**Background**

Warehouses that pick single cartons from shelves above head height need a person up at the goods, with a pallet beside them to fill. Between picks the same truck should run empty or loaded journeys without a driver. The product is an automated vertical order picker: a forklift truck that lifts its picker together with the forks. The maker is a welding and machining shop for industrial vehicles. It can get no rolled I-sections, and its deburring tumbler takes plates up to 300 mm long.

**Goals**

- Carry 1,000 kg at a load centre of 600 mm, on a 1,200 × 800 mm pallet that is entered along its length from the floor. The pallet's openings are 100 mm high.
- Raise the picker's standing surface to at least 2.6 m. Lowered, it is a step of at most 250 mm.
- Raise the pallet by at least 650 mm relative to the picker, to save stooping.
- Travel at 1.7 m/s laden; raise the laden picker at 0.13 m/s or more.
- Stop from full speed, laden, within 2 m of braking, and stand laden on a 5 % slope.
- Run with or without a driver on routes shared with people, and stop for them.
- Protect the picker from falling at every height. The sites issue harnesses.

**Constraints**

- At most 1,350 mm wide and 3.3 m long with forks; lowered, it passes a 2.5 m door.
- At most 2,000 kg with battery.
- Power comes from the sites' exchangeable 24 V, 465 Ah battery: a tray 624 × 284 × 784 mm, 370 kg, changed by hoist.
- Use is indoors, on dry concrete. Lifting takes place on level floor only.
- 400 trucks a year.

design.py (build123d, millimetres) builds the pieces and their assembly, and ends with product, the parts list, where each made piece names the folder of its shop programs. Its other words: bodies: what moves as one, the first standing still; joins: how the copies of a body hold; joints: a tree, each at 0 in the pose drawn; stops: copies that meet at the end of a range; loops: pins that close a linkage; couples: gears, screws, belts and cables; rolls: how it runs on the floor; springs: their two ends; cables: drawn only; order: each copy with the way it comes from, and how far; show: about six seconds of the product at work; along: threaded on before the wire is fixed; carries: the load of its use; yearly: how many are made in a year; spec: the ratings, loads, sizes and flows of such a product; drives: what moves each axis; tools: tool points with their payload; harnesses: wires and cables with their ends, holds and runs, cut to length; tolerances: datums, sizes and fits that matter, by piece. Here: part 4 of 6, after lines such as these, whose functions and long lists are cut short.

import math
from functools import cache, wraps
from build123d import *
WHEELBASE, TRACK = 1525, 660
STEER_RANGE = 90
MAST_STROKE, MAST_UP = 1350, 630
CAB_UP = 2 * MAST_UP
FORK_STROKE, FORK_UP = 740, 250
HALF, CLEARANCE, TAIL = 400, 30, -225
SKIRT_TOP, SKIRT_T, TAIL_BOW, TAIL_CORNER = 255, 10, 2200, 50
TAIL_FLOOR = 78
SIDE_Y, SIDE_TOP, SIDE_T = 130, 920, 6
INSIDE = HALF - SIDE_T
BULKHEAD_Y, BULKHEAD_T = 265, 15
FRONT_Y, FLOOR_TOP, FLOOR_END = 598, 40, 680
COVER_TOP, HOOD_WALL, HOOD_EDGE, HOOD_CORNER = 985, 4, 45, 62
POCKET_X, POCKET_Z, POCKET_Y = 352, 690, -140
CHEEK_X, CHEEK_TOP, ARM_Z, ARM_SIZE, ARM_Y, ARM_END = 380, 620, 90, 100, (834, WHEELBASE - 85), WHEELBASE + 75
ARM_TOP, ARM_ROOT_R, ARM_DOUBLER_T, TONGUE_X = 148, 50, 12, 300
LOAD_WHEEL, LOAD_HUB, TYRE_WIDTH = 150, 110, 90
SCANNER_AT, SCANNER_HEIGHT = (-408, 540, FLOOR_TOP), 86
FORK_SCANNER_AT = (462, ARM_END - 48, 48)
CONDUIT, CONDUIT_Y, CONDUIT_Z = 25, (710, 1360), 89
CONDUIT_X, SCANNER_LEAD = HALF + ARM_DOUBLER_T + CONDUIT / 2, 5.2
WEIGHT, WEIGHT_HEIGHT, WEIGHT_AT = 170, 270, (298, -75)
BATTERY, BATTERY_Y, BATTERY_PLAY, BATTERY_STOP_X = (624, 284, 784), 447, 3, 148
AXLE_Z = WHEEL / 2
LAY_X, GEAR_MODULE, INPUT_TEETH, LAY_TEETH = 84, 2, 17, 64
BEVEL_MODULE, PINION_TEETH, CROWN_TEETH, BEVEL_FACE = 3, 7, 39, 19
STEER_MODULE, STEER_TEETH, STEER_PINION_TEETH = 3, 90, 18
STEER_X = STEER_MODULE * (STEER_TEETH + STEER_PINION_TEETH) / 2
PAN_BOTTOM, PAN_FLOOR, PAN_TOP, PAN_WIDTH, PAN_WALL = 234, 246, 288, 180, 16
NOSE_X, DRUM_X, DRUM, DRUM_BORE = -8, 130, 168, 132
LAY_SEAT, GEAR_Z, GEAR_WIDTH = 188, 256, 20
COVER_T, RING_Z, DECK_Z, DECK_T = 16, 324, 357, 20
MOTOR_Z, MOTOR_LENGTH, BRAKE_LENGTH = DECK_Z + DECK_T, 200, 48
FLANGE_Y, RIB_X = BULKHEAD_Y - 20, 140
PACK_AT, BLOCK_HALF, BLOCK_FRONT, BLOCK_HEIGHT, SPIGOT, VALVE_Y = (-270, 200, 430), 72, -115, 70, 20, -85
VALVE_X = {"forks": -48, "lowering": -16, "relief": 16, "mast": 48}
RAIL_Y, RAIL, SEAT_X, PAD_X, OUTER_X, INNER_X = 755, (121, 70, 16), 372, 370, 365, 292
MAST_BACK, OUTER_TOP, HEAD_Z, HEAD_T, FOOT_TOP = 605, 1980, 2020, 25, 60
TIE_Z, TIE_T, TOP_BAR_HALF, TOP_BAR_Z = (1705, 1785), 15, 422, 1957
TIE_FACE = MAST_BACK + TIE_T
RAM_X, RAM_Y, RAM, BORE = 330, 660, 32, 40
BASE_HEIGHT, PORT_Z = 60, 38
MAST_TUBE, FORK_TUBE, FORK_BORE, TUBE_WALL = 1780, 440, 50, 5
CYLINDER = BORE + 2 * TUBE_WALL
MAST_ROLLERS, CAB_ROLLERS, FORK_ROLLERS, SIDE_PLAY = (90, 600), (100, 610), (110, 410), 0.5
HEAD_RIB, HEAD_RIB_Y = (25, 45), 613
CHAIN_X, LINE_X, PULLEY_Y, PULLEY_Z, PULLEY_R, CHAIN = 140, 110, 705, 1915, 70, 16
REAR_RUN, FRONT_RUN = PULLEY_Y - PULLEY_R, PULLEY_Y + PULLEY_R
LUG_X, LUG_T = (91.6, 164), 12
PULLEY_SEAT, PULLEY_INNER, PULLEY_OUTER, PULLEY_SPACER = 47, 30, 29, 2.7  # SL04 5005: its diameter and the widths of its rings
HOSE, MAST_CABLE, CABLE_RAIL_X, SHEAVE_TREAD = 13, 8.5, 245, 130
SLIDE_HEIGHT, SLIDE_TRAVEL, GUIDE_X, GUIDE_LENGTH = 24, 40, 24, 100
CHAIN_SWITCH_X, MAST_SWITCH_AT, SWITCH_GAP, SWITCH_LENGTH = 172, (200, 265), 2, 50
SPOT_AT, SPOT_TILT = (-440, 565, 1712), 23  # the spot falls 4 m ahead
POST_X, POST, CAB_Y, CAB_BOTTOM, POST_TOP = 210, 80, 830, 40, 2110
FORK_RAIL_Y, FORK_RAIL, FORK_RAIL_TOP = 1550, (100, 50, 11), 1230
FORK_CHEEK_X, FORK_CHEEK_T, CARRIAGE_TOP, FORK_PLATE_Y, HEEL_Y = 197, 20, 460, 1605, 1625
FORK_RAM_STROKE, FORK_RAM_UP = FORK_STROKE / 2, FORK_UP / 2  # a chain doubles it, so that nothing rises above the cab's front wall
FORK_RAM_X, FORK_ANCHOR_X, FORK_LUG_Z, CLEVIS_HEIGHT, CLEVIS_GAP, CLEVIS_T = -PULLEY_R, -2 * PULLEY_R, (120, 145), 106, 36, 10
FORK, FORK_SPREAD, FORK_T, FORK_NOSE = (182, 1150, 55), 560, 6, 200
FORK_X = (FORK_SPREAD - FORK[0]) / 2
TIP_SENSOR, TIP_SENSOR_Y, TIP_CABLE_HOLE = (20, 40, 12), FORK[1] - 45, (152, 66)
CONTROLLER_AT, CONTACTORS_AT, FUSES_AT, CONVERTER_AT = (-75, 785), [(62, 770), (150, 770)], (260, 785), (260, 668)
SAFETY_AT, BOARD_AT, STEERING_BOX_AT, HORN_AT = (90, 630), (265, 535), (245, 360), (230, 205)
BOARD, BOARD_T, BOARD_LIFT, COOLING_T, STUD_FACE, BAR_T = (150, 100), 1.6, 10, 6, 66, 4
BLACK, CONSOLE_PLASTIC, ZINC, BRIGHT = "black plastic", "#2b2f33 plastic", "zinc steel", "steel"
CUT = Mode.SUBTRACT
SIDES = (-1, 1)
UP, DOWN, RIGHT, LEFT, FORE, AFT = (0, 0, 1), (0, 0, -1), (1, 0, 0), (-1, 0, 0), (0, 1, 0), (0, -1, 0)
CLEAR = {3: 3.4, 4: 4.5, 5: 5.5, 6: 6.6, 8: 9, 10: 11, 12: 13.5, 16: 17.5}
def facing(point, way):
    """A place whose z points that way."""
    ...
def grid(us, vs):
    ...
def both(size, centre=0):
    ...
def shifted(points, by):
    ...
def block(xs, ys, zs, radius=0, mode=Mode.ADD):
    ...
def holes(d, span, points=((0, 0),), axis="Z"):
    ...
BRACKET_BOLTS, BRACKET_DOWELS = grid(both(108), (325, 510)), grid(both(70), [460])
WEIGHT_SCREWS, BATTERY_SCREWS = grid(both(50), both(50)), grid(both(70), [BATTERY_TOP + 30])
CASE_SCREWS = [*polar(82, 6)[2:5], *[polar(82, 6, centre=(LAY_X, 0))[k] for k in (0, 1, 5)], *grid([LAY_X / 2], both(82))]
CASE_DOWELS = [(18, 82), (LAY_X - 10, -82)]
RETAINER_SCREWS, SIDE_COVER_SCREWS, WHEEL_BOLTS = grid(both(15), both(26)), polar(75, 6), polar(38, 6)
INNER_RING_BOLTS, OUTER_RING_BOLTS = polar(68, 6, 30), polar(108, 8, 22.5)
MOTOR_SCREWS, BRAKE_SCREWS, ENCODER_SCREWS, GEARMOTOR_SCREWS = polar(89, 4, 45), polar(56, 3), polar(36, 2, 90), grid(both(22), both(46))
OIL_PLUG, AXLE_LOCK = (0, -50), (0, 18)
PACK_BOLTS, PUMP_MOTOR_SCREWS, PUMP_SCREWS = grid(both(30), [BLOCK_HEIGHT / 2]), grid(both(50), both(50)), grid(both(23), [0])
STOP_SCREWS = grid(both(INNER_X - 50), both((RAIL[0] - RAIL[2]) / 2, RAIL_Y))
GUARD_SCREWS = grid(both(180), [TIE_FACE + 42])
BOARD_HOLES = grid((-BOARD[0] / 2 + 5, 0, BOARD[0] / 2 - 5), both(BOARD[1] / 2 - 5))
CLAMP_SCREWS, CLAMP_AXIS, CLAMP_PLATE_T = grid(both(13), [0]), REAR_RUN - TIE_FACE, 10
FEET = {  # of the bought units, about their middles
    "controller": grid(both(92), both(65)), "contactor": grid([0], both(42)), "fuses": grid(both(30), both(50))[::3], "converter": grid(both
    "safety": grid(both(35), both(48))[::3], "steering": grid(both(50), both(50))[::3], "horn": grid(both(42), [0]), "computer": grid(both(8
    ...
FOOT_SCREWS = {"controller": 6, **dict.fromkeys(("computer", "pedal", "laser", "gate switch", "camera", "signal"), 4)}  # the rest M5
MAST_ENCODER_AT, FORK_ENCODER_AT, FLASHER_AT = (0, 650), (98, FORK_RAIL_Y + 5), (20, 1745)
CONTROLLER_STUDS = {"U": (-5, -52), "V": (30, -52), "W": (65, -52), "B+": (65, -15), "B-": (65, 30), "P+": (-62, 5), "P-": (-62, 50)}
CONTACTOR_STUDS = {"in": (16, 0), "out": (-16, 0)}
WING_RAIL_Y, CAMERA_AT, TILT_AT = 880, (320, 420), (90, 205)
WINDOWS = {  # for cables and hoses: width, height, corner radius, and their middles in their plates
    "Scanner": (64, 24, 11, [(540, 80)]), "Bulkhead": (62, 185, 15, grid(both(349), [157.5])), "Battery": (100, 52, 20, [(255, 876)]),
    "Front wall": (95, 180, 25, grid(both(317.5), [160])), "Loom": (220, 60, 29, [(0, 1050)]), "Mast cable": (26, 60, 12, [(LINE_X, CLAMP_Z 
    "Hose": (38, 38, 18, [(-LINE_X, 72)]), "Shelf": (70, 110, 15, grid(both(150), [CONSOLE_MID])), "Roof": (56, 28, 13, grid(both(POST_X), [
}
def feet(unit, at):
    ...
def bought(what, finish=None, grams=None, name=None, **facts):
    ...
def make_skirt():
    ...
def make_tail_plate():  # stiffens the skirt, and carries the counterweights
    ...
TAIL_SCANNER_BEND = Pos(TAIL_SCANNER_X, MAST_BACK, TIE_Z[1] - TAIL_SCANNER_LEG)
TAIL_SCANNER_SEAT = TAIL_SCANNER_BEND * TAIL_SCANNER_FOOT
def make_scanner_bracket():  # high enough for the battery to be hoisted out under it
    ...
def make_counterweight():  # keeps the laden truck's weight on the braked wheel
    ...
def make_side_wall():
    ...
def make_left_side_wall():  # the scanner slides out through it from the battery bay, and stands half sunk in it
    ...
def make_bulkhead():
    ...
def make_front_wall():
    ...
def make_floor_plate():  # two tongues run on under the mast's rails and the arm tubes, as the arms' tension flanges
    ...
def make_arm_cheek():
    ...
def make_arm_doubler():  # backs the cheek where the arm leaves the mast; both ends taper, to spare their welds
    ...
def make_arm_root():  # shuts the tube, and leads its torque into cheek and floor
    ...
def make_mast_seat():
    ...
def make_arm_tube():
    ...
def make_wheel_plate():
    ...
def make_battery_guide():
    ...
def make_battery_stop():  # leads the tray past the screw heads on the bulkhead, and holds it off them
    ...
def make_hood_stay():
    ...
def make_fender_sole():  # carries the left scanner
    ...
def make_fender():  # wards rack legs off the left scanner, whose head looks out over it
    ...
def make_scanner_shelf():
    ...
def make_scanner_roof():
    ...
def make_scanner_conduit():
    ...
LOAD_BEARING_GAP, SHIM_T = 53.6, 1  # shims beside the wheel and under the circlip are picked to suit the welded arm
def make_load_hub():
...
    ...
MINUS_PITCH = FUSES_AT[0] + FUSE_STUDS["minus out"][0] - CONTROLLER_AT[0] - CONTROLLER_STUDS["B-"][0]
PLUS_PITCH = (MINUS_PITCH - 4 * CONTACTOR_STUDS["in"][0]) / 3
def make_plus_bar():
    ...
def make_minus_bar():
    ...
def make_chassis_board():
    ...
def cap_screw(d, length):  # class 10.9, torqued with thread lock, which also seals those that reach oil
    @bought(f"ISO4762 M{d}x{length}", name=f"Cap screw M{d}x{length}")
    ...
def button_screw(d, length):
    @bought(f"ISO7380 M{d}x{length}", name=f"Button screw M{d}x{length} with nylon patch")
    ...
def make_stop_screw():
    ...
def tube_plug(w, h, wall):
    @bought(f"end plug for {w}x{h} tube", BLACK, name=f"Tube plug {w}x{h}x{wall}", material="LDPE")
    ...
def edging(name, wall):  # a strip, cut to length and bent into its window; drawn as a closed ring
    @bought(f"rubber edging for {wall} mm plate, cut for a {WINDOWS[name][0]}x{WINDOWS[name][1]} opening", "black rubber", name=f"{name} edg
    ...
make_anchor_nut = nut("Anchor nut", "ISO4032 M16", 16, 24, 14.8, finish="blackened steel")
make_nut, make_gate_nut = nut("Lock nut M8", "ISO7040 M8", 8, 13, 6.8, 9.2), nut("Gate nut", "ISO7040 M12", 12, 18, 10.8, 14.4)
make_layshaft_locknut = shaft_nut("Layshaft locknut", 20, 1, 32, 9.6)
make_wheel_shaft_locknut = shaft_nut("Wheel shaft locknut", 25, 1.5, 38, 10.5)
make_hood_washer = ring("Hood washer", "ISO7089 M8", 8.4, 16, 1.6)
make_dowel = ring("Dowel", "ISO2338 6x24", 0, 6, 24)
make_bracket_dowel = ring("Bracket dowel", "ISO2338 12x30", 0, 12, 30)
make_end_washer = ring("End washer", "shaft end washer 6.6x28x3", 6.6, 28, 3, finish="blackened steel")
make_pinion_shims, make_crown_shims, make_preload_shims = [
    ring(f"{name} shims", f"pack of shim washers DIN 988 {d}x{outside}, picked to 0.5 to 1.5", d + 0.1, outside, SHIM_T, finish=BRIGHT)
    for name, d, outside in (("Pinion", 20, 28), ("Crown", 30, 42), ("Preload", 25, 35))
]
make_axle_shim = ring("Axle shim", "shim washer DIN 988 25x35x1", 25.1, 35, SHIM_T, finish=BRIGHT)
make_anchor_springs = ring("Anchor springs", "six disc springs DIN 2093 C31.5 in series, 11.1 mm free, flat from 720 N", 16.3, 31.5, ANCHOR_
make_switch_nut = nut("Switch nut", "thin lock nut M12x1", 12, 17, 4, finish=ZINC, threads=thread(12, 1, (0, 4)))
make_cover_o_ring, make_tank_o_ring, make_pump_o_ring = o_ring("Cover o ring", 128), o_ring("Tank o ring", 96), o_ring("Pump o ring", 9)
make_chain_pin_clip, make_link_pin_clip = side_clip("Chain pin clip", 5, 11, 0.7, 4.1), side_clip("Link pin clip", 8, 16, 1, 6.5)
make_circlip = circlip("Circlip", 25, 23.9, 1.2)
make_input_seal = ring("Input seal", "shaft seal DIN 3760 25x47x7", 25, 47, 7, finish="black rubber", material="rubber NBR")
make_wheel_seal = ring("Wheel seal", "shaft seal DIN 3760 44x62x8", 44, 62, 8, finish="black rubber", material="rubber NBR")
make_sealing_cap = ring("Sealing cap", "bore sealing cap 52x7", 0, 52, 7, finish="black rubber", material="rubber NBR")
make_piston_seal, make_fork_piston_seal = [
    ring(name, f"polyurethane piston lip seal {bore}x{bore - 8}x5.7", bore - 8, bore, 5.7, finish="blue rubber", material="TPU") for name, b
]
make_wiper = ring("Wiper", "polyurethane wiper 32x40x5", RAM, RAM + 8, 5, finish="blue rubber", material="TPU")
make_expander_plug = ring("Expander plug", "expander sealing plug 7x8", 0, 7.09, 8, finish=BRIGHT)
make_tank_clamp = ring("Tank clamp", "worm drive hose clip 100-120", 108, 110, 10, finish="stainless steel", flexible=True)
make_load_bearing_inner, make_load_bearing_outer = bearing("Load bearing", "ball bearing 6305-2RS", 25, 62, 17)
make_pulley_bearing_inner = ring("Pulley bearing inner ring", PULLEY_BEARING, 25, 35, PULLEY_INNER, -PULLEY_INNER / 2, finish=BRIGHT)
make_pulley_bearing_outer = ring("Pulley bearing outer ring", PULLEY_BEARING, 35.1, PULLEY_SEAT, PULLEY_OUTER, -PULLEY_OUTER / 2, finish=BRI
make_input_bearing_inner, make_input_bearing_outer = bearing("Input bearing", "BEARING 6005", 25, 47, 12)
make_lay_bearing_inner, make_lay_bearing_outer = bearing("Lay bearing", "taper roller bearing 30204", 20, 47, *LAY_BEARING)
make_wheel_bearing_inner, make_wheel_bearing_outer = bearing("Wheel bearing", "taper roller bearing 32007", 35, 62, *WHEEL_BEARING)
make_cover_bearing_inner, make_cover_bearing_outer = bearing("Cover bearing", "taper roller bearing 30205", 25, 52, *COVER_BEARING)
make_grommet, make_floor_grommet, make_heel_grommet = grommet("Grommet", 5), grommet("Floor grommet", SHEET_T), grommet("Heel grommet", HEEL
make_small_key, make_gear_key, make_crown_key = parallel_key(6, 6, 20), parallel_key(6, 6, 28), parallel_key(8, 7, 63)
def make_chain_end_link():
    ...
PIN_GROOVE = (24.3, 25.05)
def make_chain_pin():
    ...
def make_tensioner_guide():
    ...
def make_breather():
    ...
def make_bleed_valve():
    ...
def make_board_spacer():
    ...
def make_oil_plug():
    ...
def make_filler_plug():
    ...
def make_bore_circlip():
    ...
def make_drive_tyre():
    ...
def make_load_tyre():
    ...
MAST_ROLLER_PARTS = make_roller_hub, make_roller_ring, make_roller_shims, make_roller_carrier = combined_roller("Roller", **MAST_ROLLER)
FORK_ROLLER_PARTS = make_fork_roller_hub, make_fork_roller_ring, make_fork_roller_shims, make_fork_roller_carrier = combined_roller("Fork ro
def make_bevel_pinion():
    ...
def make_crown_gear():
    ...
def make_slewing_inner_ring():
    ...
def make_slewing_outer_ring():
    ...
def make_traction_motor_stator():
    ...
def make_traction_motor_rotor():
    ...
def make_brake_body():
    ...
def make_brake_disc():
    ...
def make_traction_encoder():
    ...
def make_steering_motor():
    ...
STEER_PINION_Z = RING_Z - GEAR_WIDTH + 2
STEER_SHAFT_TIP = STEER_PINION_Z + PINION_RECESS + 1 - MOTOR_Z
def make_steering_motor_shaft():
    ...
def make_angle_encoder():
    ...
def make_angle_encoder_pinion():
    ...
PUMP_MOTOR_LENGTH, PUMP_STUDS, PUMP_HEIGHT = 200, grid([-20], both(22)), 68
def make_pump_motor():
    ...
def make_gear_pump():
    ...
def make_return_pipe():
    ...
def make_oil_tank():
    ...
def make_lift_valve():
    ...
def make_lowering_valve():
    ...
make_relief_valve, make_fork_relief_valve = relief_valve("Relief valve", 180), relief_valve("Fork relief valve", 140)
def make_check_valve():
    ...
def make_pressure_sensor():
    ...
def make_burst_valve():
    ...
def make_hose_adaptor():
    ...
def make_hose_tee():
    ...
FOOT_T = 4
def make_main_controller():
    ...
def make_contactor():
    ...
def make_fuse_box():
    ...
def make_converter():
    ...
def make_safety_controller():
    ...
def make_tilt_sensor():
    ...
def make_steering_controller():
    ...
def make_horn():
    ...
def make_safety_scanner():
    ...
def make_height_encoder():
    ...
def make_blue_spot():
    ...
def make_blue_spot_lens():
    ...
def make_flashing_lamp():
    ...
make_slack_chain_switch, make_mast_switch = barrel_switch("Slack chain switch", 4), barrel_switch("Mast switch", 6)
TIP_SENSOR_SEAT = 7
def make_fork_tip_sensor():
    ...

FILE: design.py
def line_clamp(name, d):  # its two halves are drawn as one
    @bought(f"split block clamp for {d} mm", BLACK, 25, name, material="PP")
    def make():
        with BuildPart() as part:
            block(both(17.5), both(12), (0, 26), 2)
            holes(d, both(12), [(0, CLAMP_AXIS)], "Y")
            holes(CLEAR[5], (0, 26), CLAMP_SCREWS)
        return part.part

    return make


make_hose_clamp, make_cable_clamp, make_lead_clamp = line_clamp("Hose clamp", HOSE), line_clamp("Cable clamp", MAST_CABLE), line_clamp("Lead clamp", SCANNER_LEAD)


MOUNT_HEIGHT = 5


@bought("stud-welded steel cable tie base 20x20", BRIGHT, material="steel DC01")
def make_tie_mount():
    with BuildPart() as part:
        block(both(10), both(10), (0, 1.5), 2)
        block(both(5), both(3), (1.5, MOUNT_HEIGHT))
        block(both(2.8), both(3), (1.5, 3.5), mode=CUT)
    return part.part


# ================================================================ where the pieces go, and in which order
PLACES, BODIES = {}, {"chassis": []}
JOINS, JOINTS, STOPS, LOOPS, SPRINGS = [], [], [], [], []
HERE, MAST_DATUM, CAB_DATUM, FORK_DATUM = Location(), Pos(Z=MAST_UP), Pos(Z=CAB_UP), Pos(Z=CAB_UP + FORK_UP)
SIDE_WALLS = {-1: "Left side wall-1", 1: "Side wall-1"}
CLEVIS_AT = (FORK_RAM_X, FORK_RAIL_Y, CAB_UP + FORK_RAM_UP + CLEVIS_Z)


def handed(side, x=0, y=0, z=0):
    """A place on the right, or turned half round on the left."""
    return Pos(side * x, y, z) * Rot(Z=90 - 90 * side)


class Stage:
    """A sub-assembly: each call places copies, gives them to a body, and adds their step to the order."""

    def __init__(self, name, body, datum=HERE):
        self.name, self.body, self.datum, self.steps = name, body, datum, []
        self.coated = 0  # the step at which its frame comes back from coating

    def copy(self, make, place, body=None):
        PLACES.setdefault(make.title, []).append(self.datum * place)
        name = f"{make.title}-{len(PLACES[make.title])}"
        BODIES.setdefault(body or self.body, []).append(name)
        return name

    def step(self, names, way, travel, beyond=None):
        route = {"path": [[travel * v for v in way], list(beyond)]} if beyond else {"from": list(way), "travel": travel}
        self.steps.append({"put": names, **(route if self.steps else {})})

    def put(self, make, place=HERE, way=UP, travel=80, body=None, beyond=None, **joins):
        name = self.copy(make, place, body)
        self.step([name], way, travel, beyond)
        for kind, others in joins.items():
            JOINS.extend([name, other, kind] for other in ([others] if isinstance(others, str) else others))
        return name

    def unit(self, parts, place, way=UP, travel=80):
        """The parts (piece, body) of one bought unit, which go in together."""
        names = [self.copy(make, place, body) for make, body in parts]
        self.step(names, way, travel)
        return names

    def fix(self, make, face, points=((0, 0),), level=0, body=None, travel=70):
        """Fasteners at points of a face, driven in against its z."""
        names = [self.copy(make, face * Pos(*p, level), body) for p in points]
        self.step(names, [round(v, 6) for v in (self.datum * face).z_axis.direction], travel)
        return names

    def screw_on(self, make, unit, point, way, turn=0, travel=30, beyond=None):
        face = facing(point, way) * Rot(Z=turn)
        name = self.put(make, face, way, travel, beyond=beyond)
        self.fix(button_screw(4, 8) if unit in FOOT_SCREWS else button_screw(5, 12), face, FEET[unit], FOOT_T, travel=40)
        return name

    def plug(self, tube, size, point, way):
        self.put(tube_plug(*size), facing(point, way), way, 15, press=tube)

    def grommet(self, host, point, way, make=make_grommet):
        self.put(make, facing(point, way), way, 25, snap=host)

    def edge(self, host, name, wall, way, level):
        """Edging in a plate's windows, from its face at that level."""
        for at in WINDOWS[name][3]:
            point = list(at)
            point.insert([abs(v) for v in way].index(1), level)
            self.put(edging(name, wall), facing(tuple(point), way), way, wall + 5, snap=host)

    def mount(self, other, way=UP, travel=100, **route):
        self.steps.append({"group": other.name, "steps": other.steps})
        self.steps.append({"put": ["@" + other.name], **(route or {"from": list(way), "travel": travel})})

    def hinge(self, name, on, point, axis, **more):
        JOINTS.append({"name": name, "type": "hinge", "on": on, "moves": name, "at": list((self.datum * Pos(point)).position), "axis": list(axis), **more})


def fit_bearing(stage, rings, bodies, place, way, seat, travel=80):
    inner, outer = stage.unit(zip(rings, bodies), place, way, travel)
    JOINS.append([outer, seat, "press"])
    return inner


def weld_stubs(stage, make, plates, x, y, heights):
    places = [(facing((s * x, y, z), (s, 0, 0)), s, plate) for s, plate in zip(SIDES, plates) for z in heights]
    return [(stage.put(make, place, (s, 0, 0), weld=plate), place, s) for place, s, plate in places]


def fit_rollers(stage, stubs, collar, parts=MAST_ROLLER_PARTS):
    """The hubs are welded bare. Once the frame is coated the rings go back on, and the side rollers are shimmed to the tightest place of the straightened rails."""
    hub, tread, *side_roller = parts
    for stub, place, s in stubs:
        stage.put(hub, place * Pos(Z=collar), (s, 0, 0), 40, weld=stub)
    stage.coated = len(stage.steps)
    for k, (_, place, s) in enumerate(stubs, 1):
        body = f"{stage.body} roller {k}"
        stage.put(tread, place * Pos(Z=collar), (s, 0, 0), 50, body)
        stage.hinge(body, stage.body, (place * Pos(Z=collar + 23)).position, RIGHT)
        stage.unit(grid(side_roller, [None]), place * Pos(Z=collar), (s, 0, 0), 40)


CYLINDER_PARTS = {
    BORE: (make_cylinder_base, make_mast_cylinder_tube, make_cylinder_head, make_cylinder_gland, make_mast_ram, make_piston, make_piston_seal),
    FORK_BORE: (make_fork_cylinder_base, make_fork_cylinder_tube, make_fork_cylinder_head, make_fork_cylinder_gland, make_fork_ram, make_fork_piston, make_fork_piston_seal),
}


def build_cylinder(name, fixed, moving, datum, bore, length, piston_z, bleed):
    """A single-acting cylinder that stands on its datum, with its port toward the datum's x and its bleed hole turned from there."""
    foot, tube, collar, bush, rod, plug, seal = CYLINDER_PARTS[bore]
    top, piston_at = BASE_HEIGHT + length, Pos(Z=piston_z - FOOT_TOP)
    stage = Stage(name, fixed, datum)
    base = stage.put(foot)
    barrel = stage.put(tube, Pos(Z=BASE_HEIGHT) * Rot(Z=bleed), weld=base)
    stage.put(collar, Pos(Z=top) * Rot(Z=bleed), weld=barrel)
    stage.fix(make_breather, Rot(Z=bleed) * facing((-bore / 2 - HEAD_WALL, 0, top + VENT_Z), LEFT), travel=20)
    plunger = Stage(name + " ram", moving, datum)
    plunger.put(rod, piston_at)
    plunger.put(plug, piston_at, DOWN)
    plunger.put(seal, piston_at * Pos(Z=SEAL_GROOVE[1] - 5.7), DOWN)
    stage.mount(plunger, UP, length)
    head = Stage(name + " gland", fixed, datum * Pos(Z=top))
    gland = head.put(bush)
    head.put(make_wiper, Pos(Z=49), press=gland)
    stage.mount(head, UP, length)
    return stage


def build_chassis():
    stage = Stage("truck", "chassis")
    floor = stage.put(make_floor_plate)
    for s in SIDES:
        stage.put(make_battery_guide, handed(s, BATTERY[0] / 2 + BATTERY_PLAY, BATTERY_Y - 25, FLOOR_TOP), weld=floor)
    bulkhead = stage.put(make_bulkhead, Pos(Y=BULKHEAD_Y), weld=floor)
    for x in both(BATTERY_STOP_X):
        stage.put(make_battery_stop, Pos(X=x), FORE, weld=bulkhead)
    front = stage.put(make_front_wall, Pos(Y=FRONT_Y), weld=floor)
    walls = [stage.put(make, Pos(X=s * (HALF - SIDE_T / 2)), (s, 0, 0), weld=[floor, bulkhead, front]) for s, make in zip(SIDES, (make_left_side_wall, make_side_wall))]
    skirt = stage.put(make_skirt, HERE, AFT, weld=walls)
    stage.put(make_tail_plate, HERE, UP, SKIRT_TOP, weld=skirt)
    for s, wall in zip(SIDES, walls):
        cheek = stage.put(make_arm_cheek, Pos(X=s * (HALF + CHEEK_X) / 2), FORE, weld=[floor, front, wall])
        stage.put(make_mast_seat, Pos(X=s * (SEAT_X + CHEEK_X) / 2), (-s, 0, 0), weld=cheek)
        stage.put(make_arm_doubler, Pos(X=s * (HALF + ARM_DOUBLER_T / 2)), (s, 0, 0), weld=cheek)
        root = stage.put(make_arm_root, Pos(s * TRACK / 2, ARM_Y[0], ARM_Z), weld=[cheek, floor])
        tube = stage.put(make_arm_tube, Pos(s * TRACK / 2, ARM_Y[0], ARM_Z), weld=[cheek, root, floor])
        stage.put(make_wheel_plate, Pos(s * (CHEEK_X - ARM_SIZE - 7.5), WHEELBASE, LOAD_WHEEL / 2), weld=tube)
        stage.put(make_hood_stay, facing((s * POCKET_X, POCKET_Y + HOOD_WALL, POCKET_Z), FORE), AFT, weld=bulkhead)
    sole = stage.put(make_fender_sole, HERE, LEFT, weld=[walls[0], "Arm cheek-1"])
    stage.put(make_fender, HERE, LEFT, weld=sole)
    for make in (make_scanner_shelf, make_scanner_roof):
        stage.put(make, Pos(FORK_SCANNER_AT), RIGHT, weld="Arm cheek-2")
    stage.put(make_scanner_conduit, Pos(CONDUIT_X, CONDUIT_Y[0], CONDUIT_Z), RIGHT, weld="Arm doubler-2")
    stage.coated = len(stage.steps)
    for name in ("Bulkhead", "Battery"):
        stage.edge(bulkhead, name, BULKHEAD_T, AFT, BULKHEAD_Y)
    stage.edge(front, "Front wall", SIDE_T, FORE, FRONT_Y)
    stage.edge(walls[1], "Scanner", SIDE_T, LEFT, INSIDE)
    for s, body in zip(SIDES, ("left load wheel", "right load wheel")):
        out, back, centre = (s, 0, 0), (-s, 0, 0), (s * TRACK / 2, WHEELBASE, LOAD_WHEEL / 2)
        at, seat, rings = facing(centre, out), LOAD_BEARING_GAP / 2, (make_load_bearing_inner, make_load_bearing_outer)
        wheel = Stage(body, body)
        hub = wheel.put(make_load_hub, at)
        wheel.put(make_load_tyre, at, out, 100, glue=hub)
        fit_bearing(wheel, rings, ("chassis", body), at * Pos(Z=seat), out, hub)
        wheel.put(make_hub_spacer, at * Pos(Z=-seat), back, body="chassis")
        fit_bearing(wheel, rings, ("chassis", body), at * Pos(Z=-seat - 17), back, hub)
        wheel.put(make_spacer_ring, at * Pos(Z=seat + 17), out, body="chassis")
        wheel.put(make_spacer_ring, at * Pos(Z=-seat - 22), back, body="chassis")
        wheel.put(make_axle_shim, at * Pos(Z=seat + 22), out, body="chassis")
        wheel.put(make_axle_shim, at * Pos(Z=-seat - 22 - SHIM_T), back, body="chassis")
        stage.mount(wheel, FORE, 160)
        axle = stage.put(make_load_axle, facing((s * HALF, *centre[1:]), back), out, 150)
        stage.fix(button_screw(5, 12), facing((s * HALF, *centre[1:]), out), [AXLE_LOCK], 4)  # keeps the axle from turning
        for k in (1, 2):
            stage.put(make_axle_shim, at * Pos(Z=-ARM_SIZE / 2 - 15 - k * SHIM_T), back, 20)
        stage.put(make_circlip, at * Pos(Z=-ARM_SIZE / 2 - 16.45 - 2 * SHIM_T), back, 20, snap=axle)
        stage.hinge(body, "chassis", centre, RIGHT)
    return stage


def build_drive_unit():
    stage, lay = Stage("drive unit", "steering"), Pos(X=LAY_X)
    case = stage.put(make_gear_case)
    shaft, rings = Stage("layshaft", "layshaft", lay), (make_lay_bearing_inner, make_lay_bearing_outer)
    pinion = shaft.put(make_bevel_pinion, Pos(Z=AXLE_Z))
    shaft.put(make_pinion_shims, Pos(Z=LAY_SEAT - SHIM_T), UP, 110)
    lower = shaft.unit(zip(rings, ("layshaft", "steering")), Pos(Z=LAY_SEAT), UP, 110)
    shaft.put(make_cone_spacer, Pos(Z=LAY_SEAT + LAY_BEARING[1]), UP, 100)
    shaft.put(make_cup_spacer, Pos(Z=LAY_SEAT + LAY_BEARING[0]), UP, 100, "steering")
    upper = shaft.unit(zip(rings, ("layshaft", "steering")), Pos(Z=PAN_FLOOR) * Rot(X=180))
    JOINS.extend(join for cone, cup in (lower, upper) for join in ([cone, pinion, "press"], [cup, case, "press"]))
    stage.mount(shaft, UP, 150)
    stage.put(make_gear_key, lay * Pos(6.5, 0, LAY_KEY[0]), RIGHT, 10, "layshaft", press=pinion)
    stage.put(make_bearing_retainer, lay * Pos(Z=CUP_TOP))
    stage.fix(button_screw(5, 12), lay, RETAINER_SCREWS, CUP_TOP + 3)
    stage.put(make_lay_gear, lay * Pos(Z=GEAR_Z), body="layshaft")
    stage.put(make_layshaft_locknut, lay * Pos(Z=LAY_NUT_Z), body="layshaft")

    rings = (make_wheel_bearing_inner, make_wheel_bearing_outer)
    cone = fit_bearing(stage, rings, ("drive wheel", "steering"), WHEEL_AXIS * Pos(Z=WHEEL_SEAT - WHEEL_BEARING[0]), LEFT, case)
    stage.put(make_wheel_seal, WHEEL_AXIS * Pos(Z=NOSE_X), LEFT, press=case)
    crown_at = WHEEL_AXIS * Rot(Z=90 + 180 / CROWN_TEETH)
    axle = Stage("wheel shaft", "drive wheel")
    spindle = axle.put(make_wheel_shaft, crown_at, press=cone)
    stage.mount(axle, LEFT, 190)
    stage.put(make_crown_shims, WHEEL_AXIS * Pos(Z=CROWN_SEAT - SHIM_T), RIGHT, 120, "drive wheel")
    stage.put(make_crown_key, crown_at * Pos(11, 0, CROWN_KEY[0]), tuple(crown_at.x_axis.direction), 10, "drive wheel", press=spindle)
    stage.put(make_crown_gear, crown_at * Pos(Z=LAY_X), RIGHT, body="drive wheel")
    stage.put(make_preload_shims, WHEEL_AXIS * Pos(Z=CROWN_BACK), RIGHT, body="drive wheel")
    stage.put(make_spacer_ring, WHEEL_AXIS * Pos(Z=CROWN_BACK + SHIM_T), RIGHT, body="drive wheel")
    lid = Stage("side cover", "steering", WHEEL_AXIS * Pos(Z=DRUM_X))
    side = lid.put(make_side_cover)
    lid.put(make_cover_o_ring, Pos(Z=sum(RING_GROOVE[1:]) / 2), LEFT, 15)
    stage.mount(lid, RIGHT, 80)
    stage.fix(cap_screw(8, 20), WHEEL_AXIS, SIDE_COVER_SCREWS, DRUM_X + 10)
    nut_face = WHEEL_AXIS * Pos(Z=OUTER_SEAT + COVER_BEARING[0])
    fit_bearing(stage, (make_cover_bearing_inner, make_cover_bearing_outer), ("drive wheel", "steering"), nut_face * Rot(X=180), RIGHT, side)
    stage.put(make_wheel_shaft_locknut, nut_face, RIGHT, body="drive wheel")
    stage.put(make_sealing_cap, WHEEL_AXIS * Pos(Z=DRUM_X + 32), RIGHT, press=side)
    stage.fix(make_oil_plug, WHEEL_AXIS, [OIL_PLUG], DRUM_X + 10)
    stage.fix(make_filler_plug, facing((FILLER[0], -PAN_WIDTH / 2, FILLER[1]), AFT))  # a litre of oil, up to this hole

    rotor_at = Rot(Z=180 / INPUT_TEETH)
    stage.put(make_input_pinion, rotor_at * Pos(Z=GEAR_Z), LEFT, 20, "traction rotor")
    for dowel in stage.fix(make_dowel, HERE, CASE_DOWELS, PAN_TOP - 9):
        JOINS.append([dowel, case, "press"])
    cover = stage.put(make_top_cover, Pos(Z=PAN_TOP), UP, 120)  # on liquid flange sealant, which is not drawn
    stage.fix(cap_screw(8, 20), HERE, CASE_SCREWS, PAN_TOP + COVER_T - 8.5)
    race = fit_bearing(stage, (make_input_bearing_inner, make_input_bearing_outer), ("traction rotor", "steering"), Pos(Z=PAN_TOP + 10), UP, cover, 110)
    JOINS.append([race, "Input pinion-1", "press"])
    stage.put(make_circlip, Pos(Z=PAN_TOP + CLIP_GROOVE[1] + 0.05), UP, 90, "traction rotor", snap="Input pinion-1")
    stage.put(make_bore_circlip, Pos(Z=PAN_TOP + CLIP_GROOVE[1] + 0.05), UP, 90, snap=cover)
    stage.put(make_input_seal, Pos(Z=RING_Z - 5), press=cover)
    stage.put(make_steering_gear, Pos(Z=RING_Z - GEAR_WIDTH), UP, 100)
    stage.unit([(make_slewing_inner_ring, "steering"), (make_slewing_outer_ring, "chassis")], Pos(Z=RING_Z))
    stage.fix(cap_screw(10, 50), HERE, INNER_RING_BOLTS, RING_Z + 18)

    wheel = Stage("drive wheel", "drive wheel")
    rim = wheel.put(make_drive_rim, crown_at)
    wheel.put(make_drive_tyre, crown_at, LEFT, 100, glue=rim)
    stage.mount(wheel, LEFT, 150)
    stage.fix(cap_screw(10, 25), crown_at * Rot(X=180), WHEEL_BOLTS, 38, "drive wheel")

    stage.body = "chassis"
    bracket = Stage("drive bracket", "chassis")
    deck = bracket.put(make_bracket_deck, Pos(Z=DECK_Z))
    flange = bracket.put(make_bracket_flange, Pos(Y=FLANGE_Y), FORE, weld=deck)
    for x in both(RIB_X):
        bracket.put(make_bracket_rib, Pos(x, FLANGE_Y, MOTOR_Z), weld=[deck, flange])
    for dowel in bracket.fix(make_bracket_dowel, facing((0, FLANGE_Y + 2, 0), FORE), BRACKET_DOWELS):  # the unit hangs on them while its screws go in
        JOINS.append([dowel, flange, "press"])
    stage.mount(bracket)
    stage.fix(cap_screw(10, 35), HERE, OUTER_RING_BOLTS, MOTOR_Z)  # torqued once the motor has centred the ring
    stage.put(make_small_key, rotor_at * Pos(6.5, 0, GEAR_Z + INPUT_KEY[0]), tuple(rotor_at.x_axis.direction), 10, "traction rotor", press="Input pinion-1")
    stage.step([stage.copy(make_traction_motor_stator, Pos(Z=MOTOR_Z)), stage.copy(make_traction_motor_rotor, rotor_at * Pos(Z=MOTOR_Z), "traction rotor")], UP, 60)
    stage.fix(cap_screw(8, 25), HERE, MOTOR_SCREWS, MOTOR_Z + 12)
    top = MOTOR_Z + MOTOR_LENGTH
    stage.put(make_small_key, rotor_at * Pos(6.5, 0, top + 4), tuple(rotor_at.x_axis.direction), 10, "traction rotor", press="Traction motor rotor-1")
    stage.step([stage.copy(make_brake_body, Pos(Z=top)), stage.copy(make_brake_disc, rotor_at * Pos(Z=top), "traction rotor")], UP, 80)
    stage.fix(cap_screw(6, 60), HERE, BRAKE_SCREWS, top + BRAKE_LENGTH)
    stage.put(make_traction_encoder, Pos(Z=top + BRAKE_LENGTH))
    stage.fix(button_screw(4, 8), HERE, ENCODER_SCREWS, top + BRAKE_LENGTH + 2)

    steer = Stage("steering motor", "steering pinion", Pos(X=STEER_X))
    meshed = Rot(Z=180 / STEER_PINION_TEETH)
    steer.step([steer.copy(make_steering_motor, Pos(Z=MOTOR_Z), "chassis"), steer.copy(make_steering_motor_shaft, meshed * Pos(Z=MOTOR_Z))], UP, 60)
    steer.put(make_gear_key, meshed * Pos(6.5, 0, MOTOR_Z + STEER_SHAFT_TIP + 6), tuple(meshed.x_axis.direction), 10, press="Steering motor shaft-1")
    steer.put(make_steering_pinion, meshed * Pos(Z=STEER_PINION_Z), DOWN)
    for make, level in ((make_end_washer, 0), (button_screw(6, 16), 3)):
        steer.fix(make, facing((0, 0, STEER_PINION_Z + PINION_RECESS), DOWN), level=level)
    stage.mount(steer)
    stage.fix(cap_screw(8, 25), Pos(X=STEER_X), GEARMOTOR_SCREWS, MOTOR_Z + 10)
    sender = Pos(0, STEER_X, MOTOR_Z)  # reads the steering gear itself, for the safety controller
    stage.step([stage.copy(make_angle_encoder, sender), stage.copy(make_angle_encoder_pinion, sender * Rot(Z=-90), "angle pinion")], UP, 80)
    stage.fix(button_screw(5, 12), sender, FEET["angle"], FOOT_T)
    stage.screw_on(make_tilt_sensor, "tilt", (*TILT_AT, MOTOR_Z), UP)

    stage.hinge("steering", "chassis", (0, 0, RING_Z + 17), UP, range=list(both(STEER_RANGE)))  # no stop: the steering controller ends the range
    stage.hinge("steering pinion", "chassis", (STEER_X, 0, MOTOR_Z), UP)
    stage.hinge("angle pinion", "chassis", (0, STEER_X, MOTOR_Z), UP)
    stage.hinge("drive wheel", "steering", (0, 0, AXLE_Z), RIGHT)
    stage.hinge("layshaft", "steering", (LAY_X, 0, LAY_SEAT), UP)
    stage.hinge("traction rotor", "steering", (0, 0, PAN_TOP + 16), UP)
    return stage


def build_power_pack():
    stage = Stage("power pack", "chassis", Pos(PACK_AT))
    manifold = stage.put(make_valve_block)
    for name, make in (("forks", make_lift_valve), ("lowering", make_lowering_valve), ("relief", make_relief_valve), ("mast", make_lift_valve)):
        stage.put(make, Pos(VALVE_X[name], VALVE_Y, BLOCK_HEIGHT))
    stage.put(make_check_valve, facing((0, BLOCK_FRONT, GALLERY_Z), AFT), AFT)
    stage.put(make_fork_relief_valve, facing((-BLOCK_HALF, RETURN_Y, FORK_RELIEF_Z), LEFT), LEFT)
    for name, z in (("lowering", RETURN_Z), ("relief", RETURN_Z), ("forks", FORK_RELIEF_Z)):
        stage.put(make_expander_plug, facing((VALVE_X[name], BLOCK_FRONT, z), FORE), AFT, press=manifold)  # slid in, then expanded by its ball
    stage.put(make_pressure_sensor, facing((BLOCK_HALF, VALVE_Y, GALLERY_Z), RIGHT), RIGHT)
    stage.put(make_hose_adaptor, facing((VALVE_X["forks"], VALVE_Y, 0), DOWN), DOWN)
    stage.put(make_hose_tee, facing((VALVE_X["mast"], VALVE_Y, 0), DOWN) * Rot(Z=90), DOWN)
    stage.put(make_pump_motor, Pos(Z=BLOCK_HEIGHT))
    stage.fix(cap_screw(8, 20), HERE, PUMP_MOTOR_SCREWS, BLOCK_HEIGHT + 10)
    stage.put(make_tank_o_ring, Pos(Z=sum(TANK_SEAL_GROOVE[1:]) / 2), DOWN, 25)
    stage.put(make_pump_o_ring, Pos(0, OUTLET_Y, OUTLET_SEAL[1] / 2 - SPIGOT), DOWN, 15)
    stage.put(make_gear_pump, Pos(Z=-SPIGOT), DOWN)
    stage.fix(cap_screw(8, 80), facing((0, 0, -SPIGOT - PUMP_HEIGHT), DOWN), PUMP_SCREWS, travel=90)
    for name in ("lowering", "relief"):
        stage.put(make_return_pipe, facing((VALVE_X[name], RETURN_Y, -SPIGOT), DOWN), DOWN)
    tank = Stage("tank", "chassis", Pos(PACK_AT))
    vessel = tank.put(make_oil_tank, snap=manifold)
    tank.put(make_tank_clamp, Pos(Z=-13), clamp=vessel)
    stage.mount(tank, DOWN, 340)
    return stage


def fit_board(stage, make, face):
    stage.fix(make_board_spacer, face, BOARD_HOLES, travel=200)
    stage.fix(make, face, level=BOARD_LIFT, travel=200)
    stage.fix(button_screw(4, 8), face, BOARD_HOLES, BOARD_LIFT + BOARD_T, travel=200)


def on_bulkhead(at, proud=0):
    return (at[0], BULKHEAD_Y - proud, at[1])

def fit_electrics(stage):
    stage.put(make_cooling_plate, facing(on_bulkhead(CONTROLLER_AT), AFT), AFT)
    stage.put(make_main_controller, facing(on_bulkhead(CONTROLLER_AT, COOLING_T), AFT), AFT)
    stage.fix(cap_screw(6, 20), facing(on_bulkhead(CONTROLLER_AT, COOLING_T), AFT), FEET["controller"], FOOT_T)
    for at in CONTACTORS_AT:
        stage.screw_on(make_contactor, "contactor", on_bulkhead(at), AFT)
    stage.screw_on(make_fuse_box, "fuses", on_bulkhead(FUSES_AT), AFT)
    stage.screw_on(make_converter, "converter", on_bulkhead(CONVERTER_AT), AFT)
    stage.screw_on(make_safety_controller, "safety", on_bulkhead(SAFETY_AT), AFT)
    stage.screw_on(make_steering_controller, "steering", on_bulkhead(STEERING_BOX_AT), AFT)
    stage.screw_on(make_horn, "horn", on_bulkhead(HORN_AT), AFT)
    fit_board(stage, make_chassis_board, facing(on_bulkhead(BOARD_AT), AFT))
    pads = facing(on_bulkhead((0, 0), STUD_FACE + 6), AFT)
    plus, minus = shifted([CONTROLLER_STUDS["B+"], CONTROLLER_STUDS["B-"]], CONTROLLER_AT)
    for make, (x, z), pitch in (*[(make_plus_bar, at, PLUS_PITCH) for at in (plus, *shifted(CONTACTORS_AT, CONTACTOR_STUDS["in"]))], (make_minus_bar, minus, MINUS_PITCH)):
        stage.fix(make, pads, [(x, z)])
        stage.fix(make_nut, pads, [(x, z), (x + pitch, z)], BAR_T)
    # Both flank scanners turn their blind sides to the truck, so each sees its whole flank, fore and aft, 100 to 110 above the floor.
    # The right one also sees the lane past the fork tips; it and its shelf stay 25 or more behind the fork heel. A pallet is carried above their plane.
    stage.screw_on(make_safety_scanner, "scanner", SCANNER_AT, UP, 90, 1, (120, 0, 0))
    stage.screw_on(make_safety_scanner, "scanner", FORK_SCANNER_AT, UP, -90, 1, (80, 0, 0))


def fit_tail_scanner(stage):
    """It leans back from the crosstie. Its plane slopes down over the hood as a curtain, and meets the floor 1.4 m behind the tail."""
    stage.put(make_safety_scanner, TAIL_SCANNER_SEAT, tuple(TAIL_SCANNER_SEAT.z_axis.direction), 40)
    stage.fix(button_screw(5, 10), TAIL_SCANNER_SEAT, FEET["scanner"], FOOT_T, travel=40)


def fit_weights(stage):
    for x in both(WEIGHT_AT[0]):
        stage.put(make_counterweight, Pos(x, WEIGHT_AT[1], TAIL_FLOOR), UP, SKIRT_TOP, beyond=(math.copysign(HALF, x), 0, 0))
        stage.fix(cap_screw(8, 25), facing((x, WEIGHT_AT[1], TAIL_FLOOR - SKIRT_T), DOWN), WEIGHT_SCREWS, travel=28)


def build_anchor(name, body, datum, make, side):
    """An anchor with the chain's end link pinned to it; the pin goes in from that side of the datum's x."""
    anchor = Stage(name, body, datum)
    stud = anchor.put(make)
    anchor.put(make_chain_end_link, Pos(Z=ANCHOR_EYE))
    eye = facing((side * 12, 0, ANCHOR_EYE), (-side, 0, 0))
    pin = anchor.put(make_chain_pin, eye, tuple(-(datum * eye).z_axis.direction))
    anchor.put(make_chain_pin_clip, eye * Pos(Z=PIN_GROOVE[0]), tuple(-(datum * eye).x_axis.direction), 20, snap=pin)
    return anchor, stud


def fit_anchors(stage, make, y, plate, rise):
    """Two chain anchors, each with a nut and a lock nut under the plate. An adjuster stands on a third nut, with thread to take up;
    a plain anchor floats, and its disc springs push it down when the chain goes slack."""
    floats = make is make_chain_anchor
    for s, x, hand in zip(SIDES, both(CHAIN_X), ("left", "right")):
        body = f"{hand} chain anchor" if floats else stage.body
        anchor, stud = build_anchor(f"{stage.name} anchor at {x}", body, stage.datum * Pos(x, y, plate[1] + rise), make, s)
        if not floats:
            anchor.put(make_anchor_nut, Pos(Z=-rise), DOWN)
        stage.mount(anchor, UP, 130)
        levels = [plate[0], plate[0] - NUT_M16]
        if floats:
            levels = [levels[0] - ANCHOR_SPRINGS, levels[1] - ANCHOR_SPRINGS - FLAG_T]
            springs = stage.put(make_anchor_springs, Pos(x, y, levels[0]), DOWN, 50, body)
        stage.put(make_anchor_nut, facing((x, y, levels[0]), DOWN), DOWN, 50, body)
        if floats:
            stage.put(make_chain_flag, handed(s, CHAIN_X, y, levels[1]), DOWN, 50, body)
            stage.put(make_slack_chain_switch, Pos(s * CHAIN_SWITCH_X, y, levels[1] + FLAG_T + SWITCH_GAP))
            stage.put(make_switch_nut, Pos(s * CHAIN_SWITCH_X, y, plate[1]))
            JOINTS.append({"name": body, "type": "slide", "on": "chassis", "moves": body, "at": [x, y, sum(plate) / 2], "axis": list(UP), "range": [-rise, 0], "holds_by": "load"})
            SPRINGS.append({"copy": springs, "from": ["chassis", [x, y, plate[0]]], "to": [body, [x, y, levels[0]]]})
            STOPS.append({"joint": body, "at": -rise, "between": [stud, "Anchor plate-1"]})
        stage.put(make_anchor_nut, facing((x, y, levels[1]), DOWN), DOWN, 50, body)


LINES = (("hose", make_hose_clamp, -LINE_X), ("cable", make_cable_clamp, LINE_X))
TOP_CLAMP_Z = TIE_Z[1] + SLIDE_HEIGHT / 2


def fit_line_clamp(stage, make, point, way, body=None):
    stage.put(make, facing(point, way), way, 30, body)
    stage.fix(cap_screw(5, 35), facing(point, way), CLAMP_SCREWS, 26, body, 40)


def fit_tensioners(stage):
    y, z = MAST_BACK + TIE_T / 2, TIE_Z[1]
    for line, make, x in LINES:
        body = f"{line} tensioner"
        slide = stage.put(make_tensioner_slide, Pos(x, y, z), body=body)
        for u in both(GUIDE_X, x):
            spring = stage.put(make_tensioner_spring, Pos(u, y, z + SLIDE_HEIGHT), FORE)
            stage.put(make_tensioner_guide, Pos(u, y, z), UP, 120)
            SPRINGS.append({"copy": spring, "from": ["chassis", [u, y, z + GUIDE_LENGTH]], "to": [body, [u, y, z + SLIDE_HEIGHT]]})
        fit_line_clamp(stage, make, (x, TIE_FACE, TOP_CLAMP_Z), FORE, body)
        JOINTS.append({"name": body, "type": "slide", "on": "chassis", "moves": body, "at": [x, y, TOP_CLAMP_Z], "axis": list(UP), "range": [0, SLIDE_TRAVEL], "holds_by": "load"})
        STOPS.append({"joint": body, "at": 0, "between": [slide, "Crosstie-1"]})


def build_outer_mast():
    stage = Stage("outer mast", "chassis")
    foot = stage.put(make_mast_foot)
    rails = [stage.put(make_outer_rail, handed(s, OUTER_X, RAIL_Y), FORE, weld=foot) for s in SIDES]
    plate = stage.put(make_anchor_plate, Pos(Z=TIE_Z[0]), AFT, weld=rails)
    tie = stage.put(make_crosstie, Pos(Y=MAST_BACK), AFT, weld=plate)
    stops = []
    for s, rail in zip(SIDES, rails):
        stage.put(make_mast_pad, Pos(X=s * (OUTER_X + PAD_X) / 2), (s, 0, 0), weld=[rail, foot])
        stage.put(make_tie_cheek, Pos(s * (OUTER_X + 6), 0, TIE_Z[0]), (s, 0, 0), weld=[rail, tie])
        stops.append(stage.put(make_tie_cheek, Pos(s * (OUTER_X + 6), 0, HEAD_Z - TIE_Z[1] + TIE_Z[0]), (s, 0, 0), weld=rail))
        stage.put(make_cable_rail, Pos(s * CABLE_RAIL_X, MAST_BACK + TIE_T / 2, FOOT_TOP), AFT, weld=[foot, tie])
    stage.put(make_top_bar, Pos(-TOP_BAR_HALF, MAST_BACK - 12.5, TOP_BAR_Z), AFT, weld=stops)
    stage.put(make_switch_post, Pos(Y=SWITCH_POST_Y), weld=foot)
    stage.put(make_scanner_bracket, TAIL_SCANNER_BEND, AFT, weld=tie)
    stage.coated = len(stage.steps)
    for s in SIDES:
        stage.plug("Top bar-1", (25, 25, 2.5), (s * TOP_BAR_HALF, MAST_BACK - 12.5, TOP_BAR_Z), (s, 0, 0))
    for s, name, x in zip(SIDES, ("left cylinder", "right cylinder"), both(RAM_X)):
        datum = Pos(x, RAM_Y, FOOT_TOP) * Rot(Z=-90)
        stage.mount(build_cylinder(name, "chassis", "inner mast", datum, BORE, MAST_TUBE, MAST_PISTON_Z + MAST_UP, 90 * s), UP, HEAD_Z)
        stage.fix(cap_screw(10, 35), facing((x, RAM_Y, FLOOR_TOP), DOWN), travel=40)
        stage.put(make_burst_valve, facing((x, RAM_Y - port_face(BORE), FOOT_TOP + PORT_Z), AFT), AFT)
        stage.fix(make_bleed_valve, facing((x + s * CYLINDER / 2, RAM_Y, MAST_PISTON_Z - BLEED_DROP), (s, 0, 0)), travel=20)
    fit_anchors(stage, make_chain_anchor, REAR_RUN, (TIE_Z[0], TIE_Z[0] + TIE_T), ANCHOR_FLOAT)
    fit_tensioners(stage)
    for make, y in ((make_mast_switch, INNER_TIE_Y - 2 * SWITCH_GAP), (make_switch_nut, SWITCH_POST_Y)):  # sees the inner tie until the cab is 270 up
        stage.fix(make, facing((0, y, 0), AFT), [MAST_SWITCH_AT])
    fit_tail_scanner(stage)
    stage.put(make_anchor_guard, Pos(Z=TIE_Z[0]), DOWN)
    stage.fix(button_screw(5, 12), facing((0, 0, TIE_Z[0] - 2), DOWN), [(x, -y) for x, y in GUARD_SCREWS])
    stage.screw_on(make_height_encoder, "draw wire", (*MAST_ENCODER_AT, TIE_Z[0] + TIE_T), UP, 180)
    stage.screw_on(make_flashing_lamp, "flasher", (FLASHER_AT[0], MAST_BACK, FLASHER_AT[1]), AFT)
    stage.put(make_spot_bracket, HERE, AFT)
    stage.fix(button_screw(5, 12), facing((0, MAST_BACK, 0), AFT), feet("spot", SPOT_AT[::2]), 4)
    stage.unit([(make_blue_spot, None), (make_blue_spot_lens, None)], facing(SPOT_AT, AFT) * Rot(X=SPOT_TILT), LEFT)
    for make, level in ((make_hood_washer, 0), (cap_screw(8, 20), 1.6)):  # clamps the lamp at the tilt that is set
        stage.fix(make, facing(SPOT_AT, RIGHT), level=SPOT_BOSS + 4 + level, travel=40)
    return stage


def build_inner_mast(cab):
    """Rails, tie and head are one weldment. The cab runs into it from the foot, and a screwed stop then shuts the rails."""
    stage = Stage("inner mast", "inner mast", MAST_DATUM)
    head = stage.put(make_head_plate, Pos(Z=HEAD_Z))
    stage.put(make_head_rib, Pos(0, HEAD_RIB_Y, HEAD_Z), DOWN, weld=head)
    for x in (s * x for s in SIDES for x in LUG_X):
        stage.put(make_pulley_lug, Pos(x, PULLEY_Y, PULLEY_Z), DOWN, weld=head)
    rails = [stage.put(make_inner_rail, handed(s, INNER_X, RAIL_Y), DOWN, weld=head) for s in SIDES]
    stage.put(make_inner_tie, HERE, AFT, weld=rails)
    fit_rollers(stage, weld_stubs(stage, make_roller_stub, rails, INNER_X, RAIL_Y, MAST_ROLLERS), MAST_COLLAR)
    for s, hand in zip(SIDES, ("left", "right")):
        out, back = (s, 0, 0), (-s, 0, 0)
        axis, body = facing((0, PULLEY_Y, PULLEY_Z), out), f"{hand} chain pulley"
        pulley = Stage(body, "inner mast", MAST_DATUM)
        wheel = pulley.put(make_chain_pulley, axis * Pos(Z=CHAIN_X), body=body)
        fit_bearing(pulley, (make_pulley_bearing_inner, make_pulley_bearing_outer), ("inner mast", body), axis * Pos(Z=CHAIN_X), out, wheel)
        pulley.put(make_pulley_spacer, axis * Pos(Z=CHAIN_X + PULLEY_INNER / 2), out)
        pulley.put(make_pulley_spacer, axis * Pos(Z=CHAIN_X - PULLEY_INNER / 2 - PULLEY_SPACER), back)
        stage.mount(pulley, DOWN, 120)
        stage.put(make_line_sheave, axis * Pos(Z=LINE_X), DOWN, 120, f"{hand} sheave")
        pin = stage.put(make_pulley_pin, axis * Pos(Z=LUG_X[0] - LUG_T / 2), back, 100)
        stage.put(make_circlip, axis * Pos(Z=LUG_X[1] + LUG_T / 2 + 0.25), out, 20, snap=pin)
        stage.hinge(body, "inner mast", (s * CHAIN_X, PULLEY_Y, PULLEY_Z), RIGHT)
        stage.hinge(f"{hand} sheave", "inner mast", (s * LINE_X, PULLEY_Y, PULLEY_Z), RIGHT)
    stage.mount(cab, DOWN, POST_TOP + MAST_UP + 100)
    stage.put(make_inner_foot, HERE, DOWN)
    stage.fix(make_stop_screw, facing((0, 0, CLEARANCE), DOWN), [(x, -y) for x, y in STOP_SCREWS])
    return stage


def build_fork_carriage():
    stage = Stage("fork carriage", "forks", FORK_DATUM)
    plate = stage.put(make_fork_plate)
    cheeks = [stage.put(make_carriage_cheek, Pos(X=x), AFT, weld=plate) for x in both(FORK_CHEEK_X - FORK_CHEEK_T / 2)]
    stage.put(make_carriage_lug, HERE, AFT, weld=plate)
    stage.put(make_wire_tab, HERE, AFT, weld=plate)
    for x in both(FORK_X):
        heel = Pos(x, HEEL_Y, CLEARANCE)
        fork = stage.put(make_fork, heel, FORE, weld=plate)
        stage.put(make_fork_sole, heel, DOWN, weld=[fork, plate])
        stage.put(make_fork_shoe, heel * Pos(Z=FORK[2] - FORK_T), DOWN, weld=fork)
    fit_rollers(stage, weld_stubs(stage, make_short_stub, cheeks, FORK_CHEEK_X, FORK_RAIL_Y, FORK_ROLLERS), FORK_COLLAR, FORK_ROLLER_PARTS)
    for s in SIDES:
        stage.grommet(plate, (s * TIP_CABLE_HOLE[0], FORK_PLATE_Y, TIP_CABLE_HOLE[1]), AFT, make_heel_grommet)
        under = facing((s * FORK_X, HEEL_Y + TIP_SENSOR_Y, CLEARANCE + FORK[2] - FORK_T), DOWN)
        stage.put(make_fork_tip_sensor, under, DOWN, 30)
        stage.fix(button_screw(4, 12), under, FEET["tip"], TIP_SENSOR_SEAT, travel=30)
    anchor, _ = build_anchor("fork adjuster", "forks", FORK_DATUM * Pos(0, FORK_RAIL_Y, FORK_LUG_Z[1] + NUT_M16 + TAKE_UP) * Rot(Z=90), make_chain_adjuster, 1)
    anchor.put(make_anchor_nut, Pos(Z=-NUT_M16 - TAKE_UP), DOWN)
    stage.mount(anchor, UP, 130)
    for level in (0, NUT_M16):
        stage.fix(make_anchor_nut, facing((0, FORK_RAIL_Y, FORK_LUG_Z[0]), DOWN), level=level, travel=50)
    return stage


def fit_fork_lift(stage, carriage):
    """The ram pushes a pulley up under a chain that runs from the foot to the carriage."""
    x, y = FORK_RAM_X, FORK_RAIL_Y
    datum = CAB_DATUM * Pos(x, y, FOOT_TOP) * Rot(Z=-90)
    stage.mount(build_cylinder("fork cylinder", "cab", "fork ram", datum, FORK_BORE, FORK_TUBE, FORK_PISTON_Z + FORK_RAM_UP, 180), UP, FORK_RAIL_TOP)
    stage.fix(make_bleed_valve, facing((x, y + FORK_BORE / 2 + TUBE_WALL, FORK_PISTON_Z - BLEED_DROP), FORE), travel=20)
    stage.fix(cap_screw(10, 35), facing((x, y, CAB_BOTTOM), DOWN))
    stage.put(make_burst_valve, facing((x, y - port_face(FORK_BORE), FOOT_TOP + PORT_Z), AFT), AFT)
    anchor, _ = build_anchor("fork anchor", "cab", CAB_DATUM * Pos(FORK_ANCHOR_X, y, ANCHOR_STOOL_TOP) * Rot(Z=90), make_chain_anchor, 1)
    stage.mount(anchor, UP, 130)
    for level in (0, NUT_M16):
        stage.fix(make_anchor_nut, facing((FORK_ANCHOR_X, y, ANCHOR_STOOL_TOP - ANCHOR_STOOL_T), DOWN), level=level, travel=100)
    stage.screw_on(make_height_encoder, "draw wire", (*FORK_ENCODER_AT, FOOT_TOP), UP)
    stage.mount(carriage, UP, FORK_RAIL_TOP)
    clevis = Stage("clevis", "fork ram", Pos(CLEVIS_AT))
    foot = clevis.put(make_clevis_foot)
    for s in SIDES:
        clevis.put(make_clevis_lug, Pos(Y=s * (CLEVIS_GAP + CLEVIS_T) / 2), (0, s, 0), weld=foot)
    stage.mount(clevis)
    top = (x, y, FORK_RAM_UP + CLEVIS_Z)
    stage.fix(cap_screw(12, 40), Pos(top), level=20, body="fork ram")
    axis = Pos(top) * facing((0, 0, CLEVIS_HEIGHT), FORE)
    pulley = Stage("fork pulley", "fork ram", CAB_DATUM)
    wheel = pulley.put(make_chain_pulley, axis, body="fork pulley")
    fit_bearing(pulley, (make_pulley_bearing_inner, make_pulley_bearing_outer), ("fork ram", "fork pulley"), axis, FORE, wheel)
    pulley.put(make_pulley_spacer, axis * Pos(Z=PULLEY_INNER / 2), FORE)
    pulley.put(make_pulley_spacer, axis * Pos(Z=-PULLEY_INNER / 2 - PULLEY_SPACER), AFT)
    stage.mount(pulley, UP, 120)
    outside = CLEVIS_GAP / 2 + CLEVIS_T
    pin = stage.put(make_clevis_pin, axis * Pos(Z=outside) * Rot(X=180), FORE, 80, "fork ram")
    stage.put(make_circlip, axis * Pos(Z=-outside - 1.45), AFT, 10, "fork ram", beyond=(0, 0, 200), snap=pin)
    stage.hinge("fork pulley", "fork ram", axis.position, FORE)
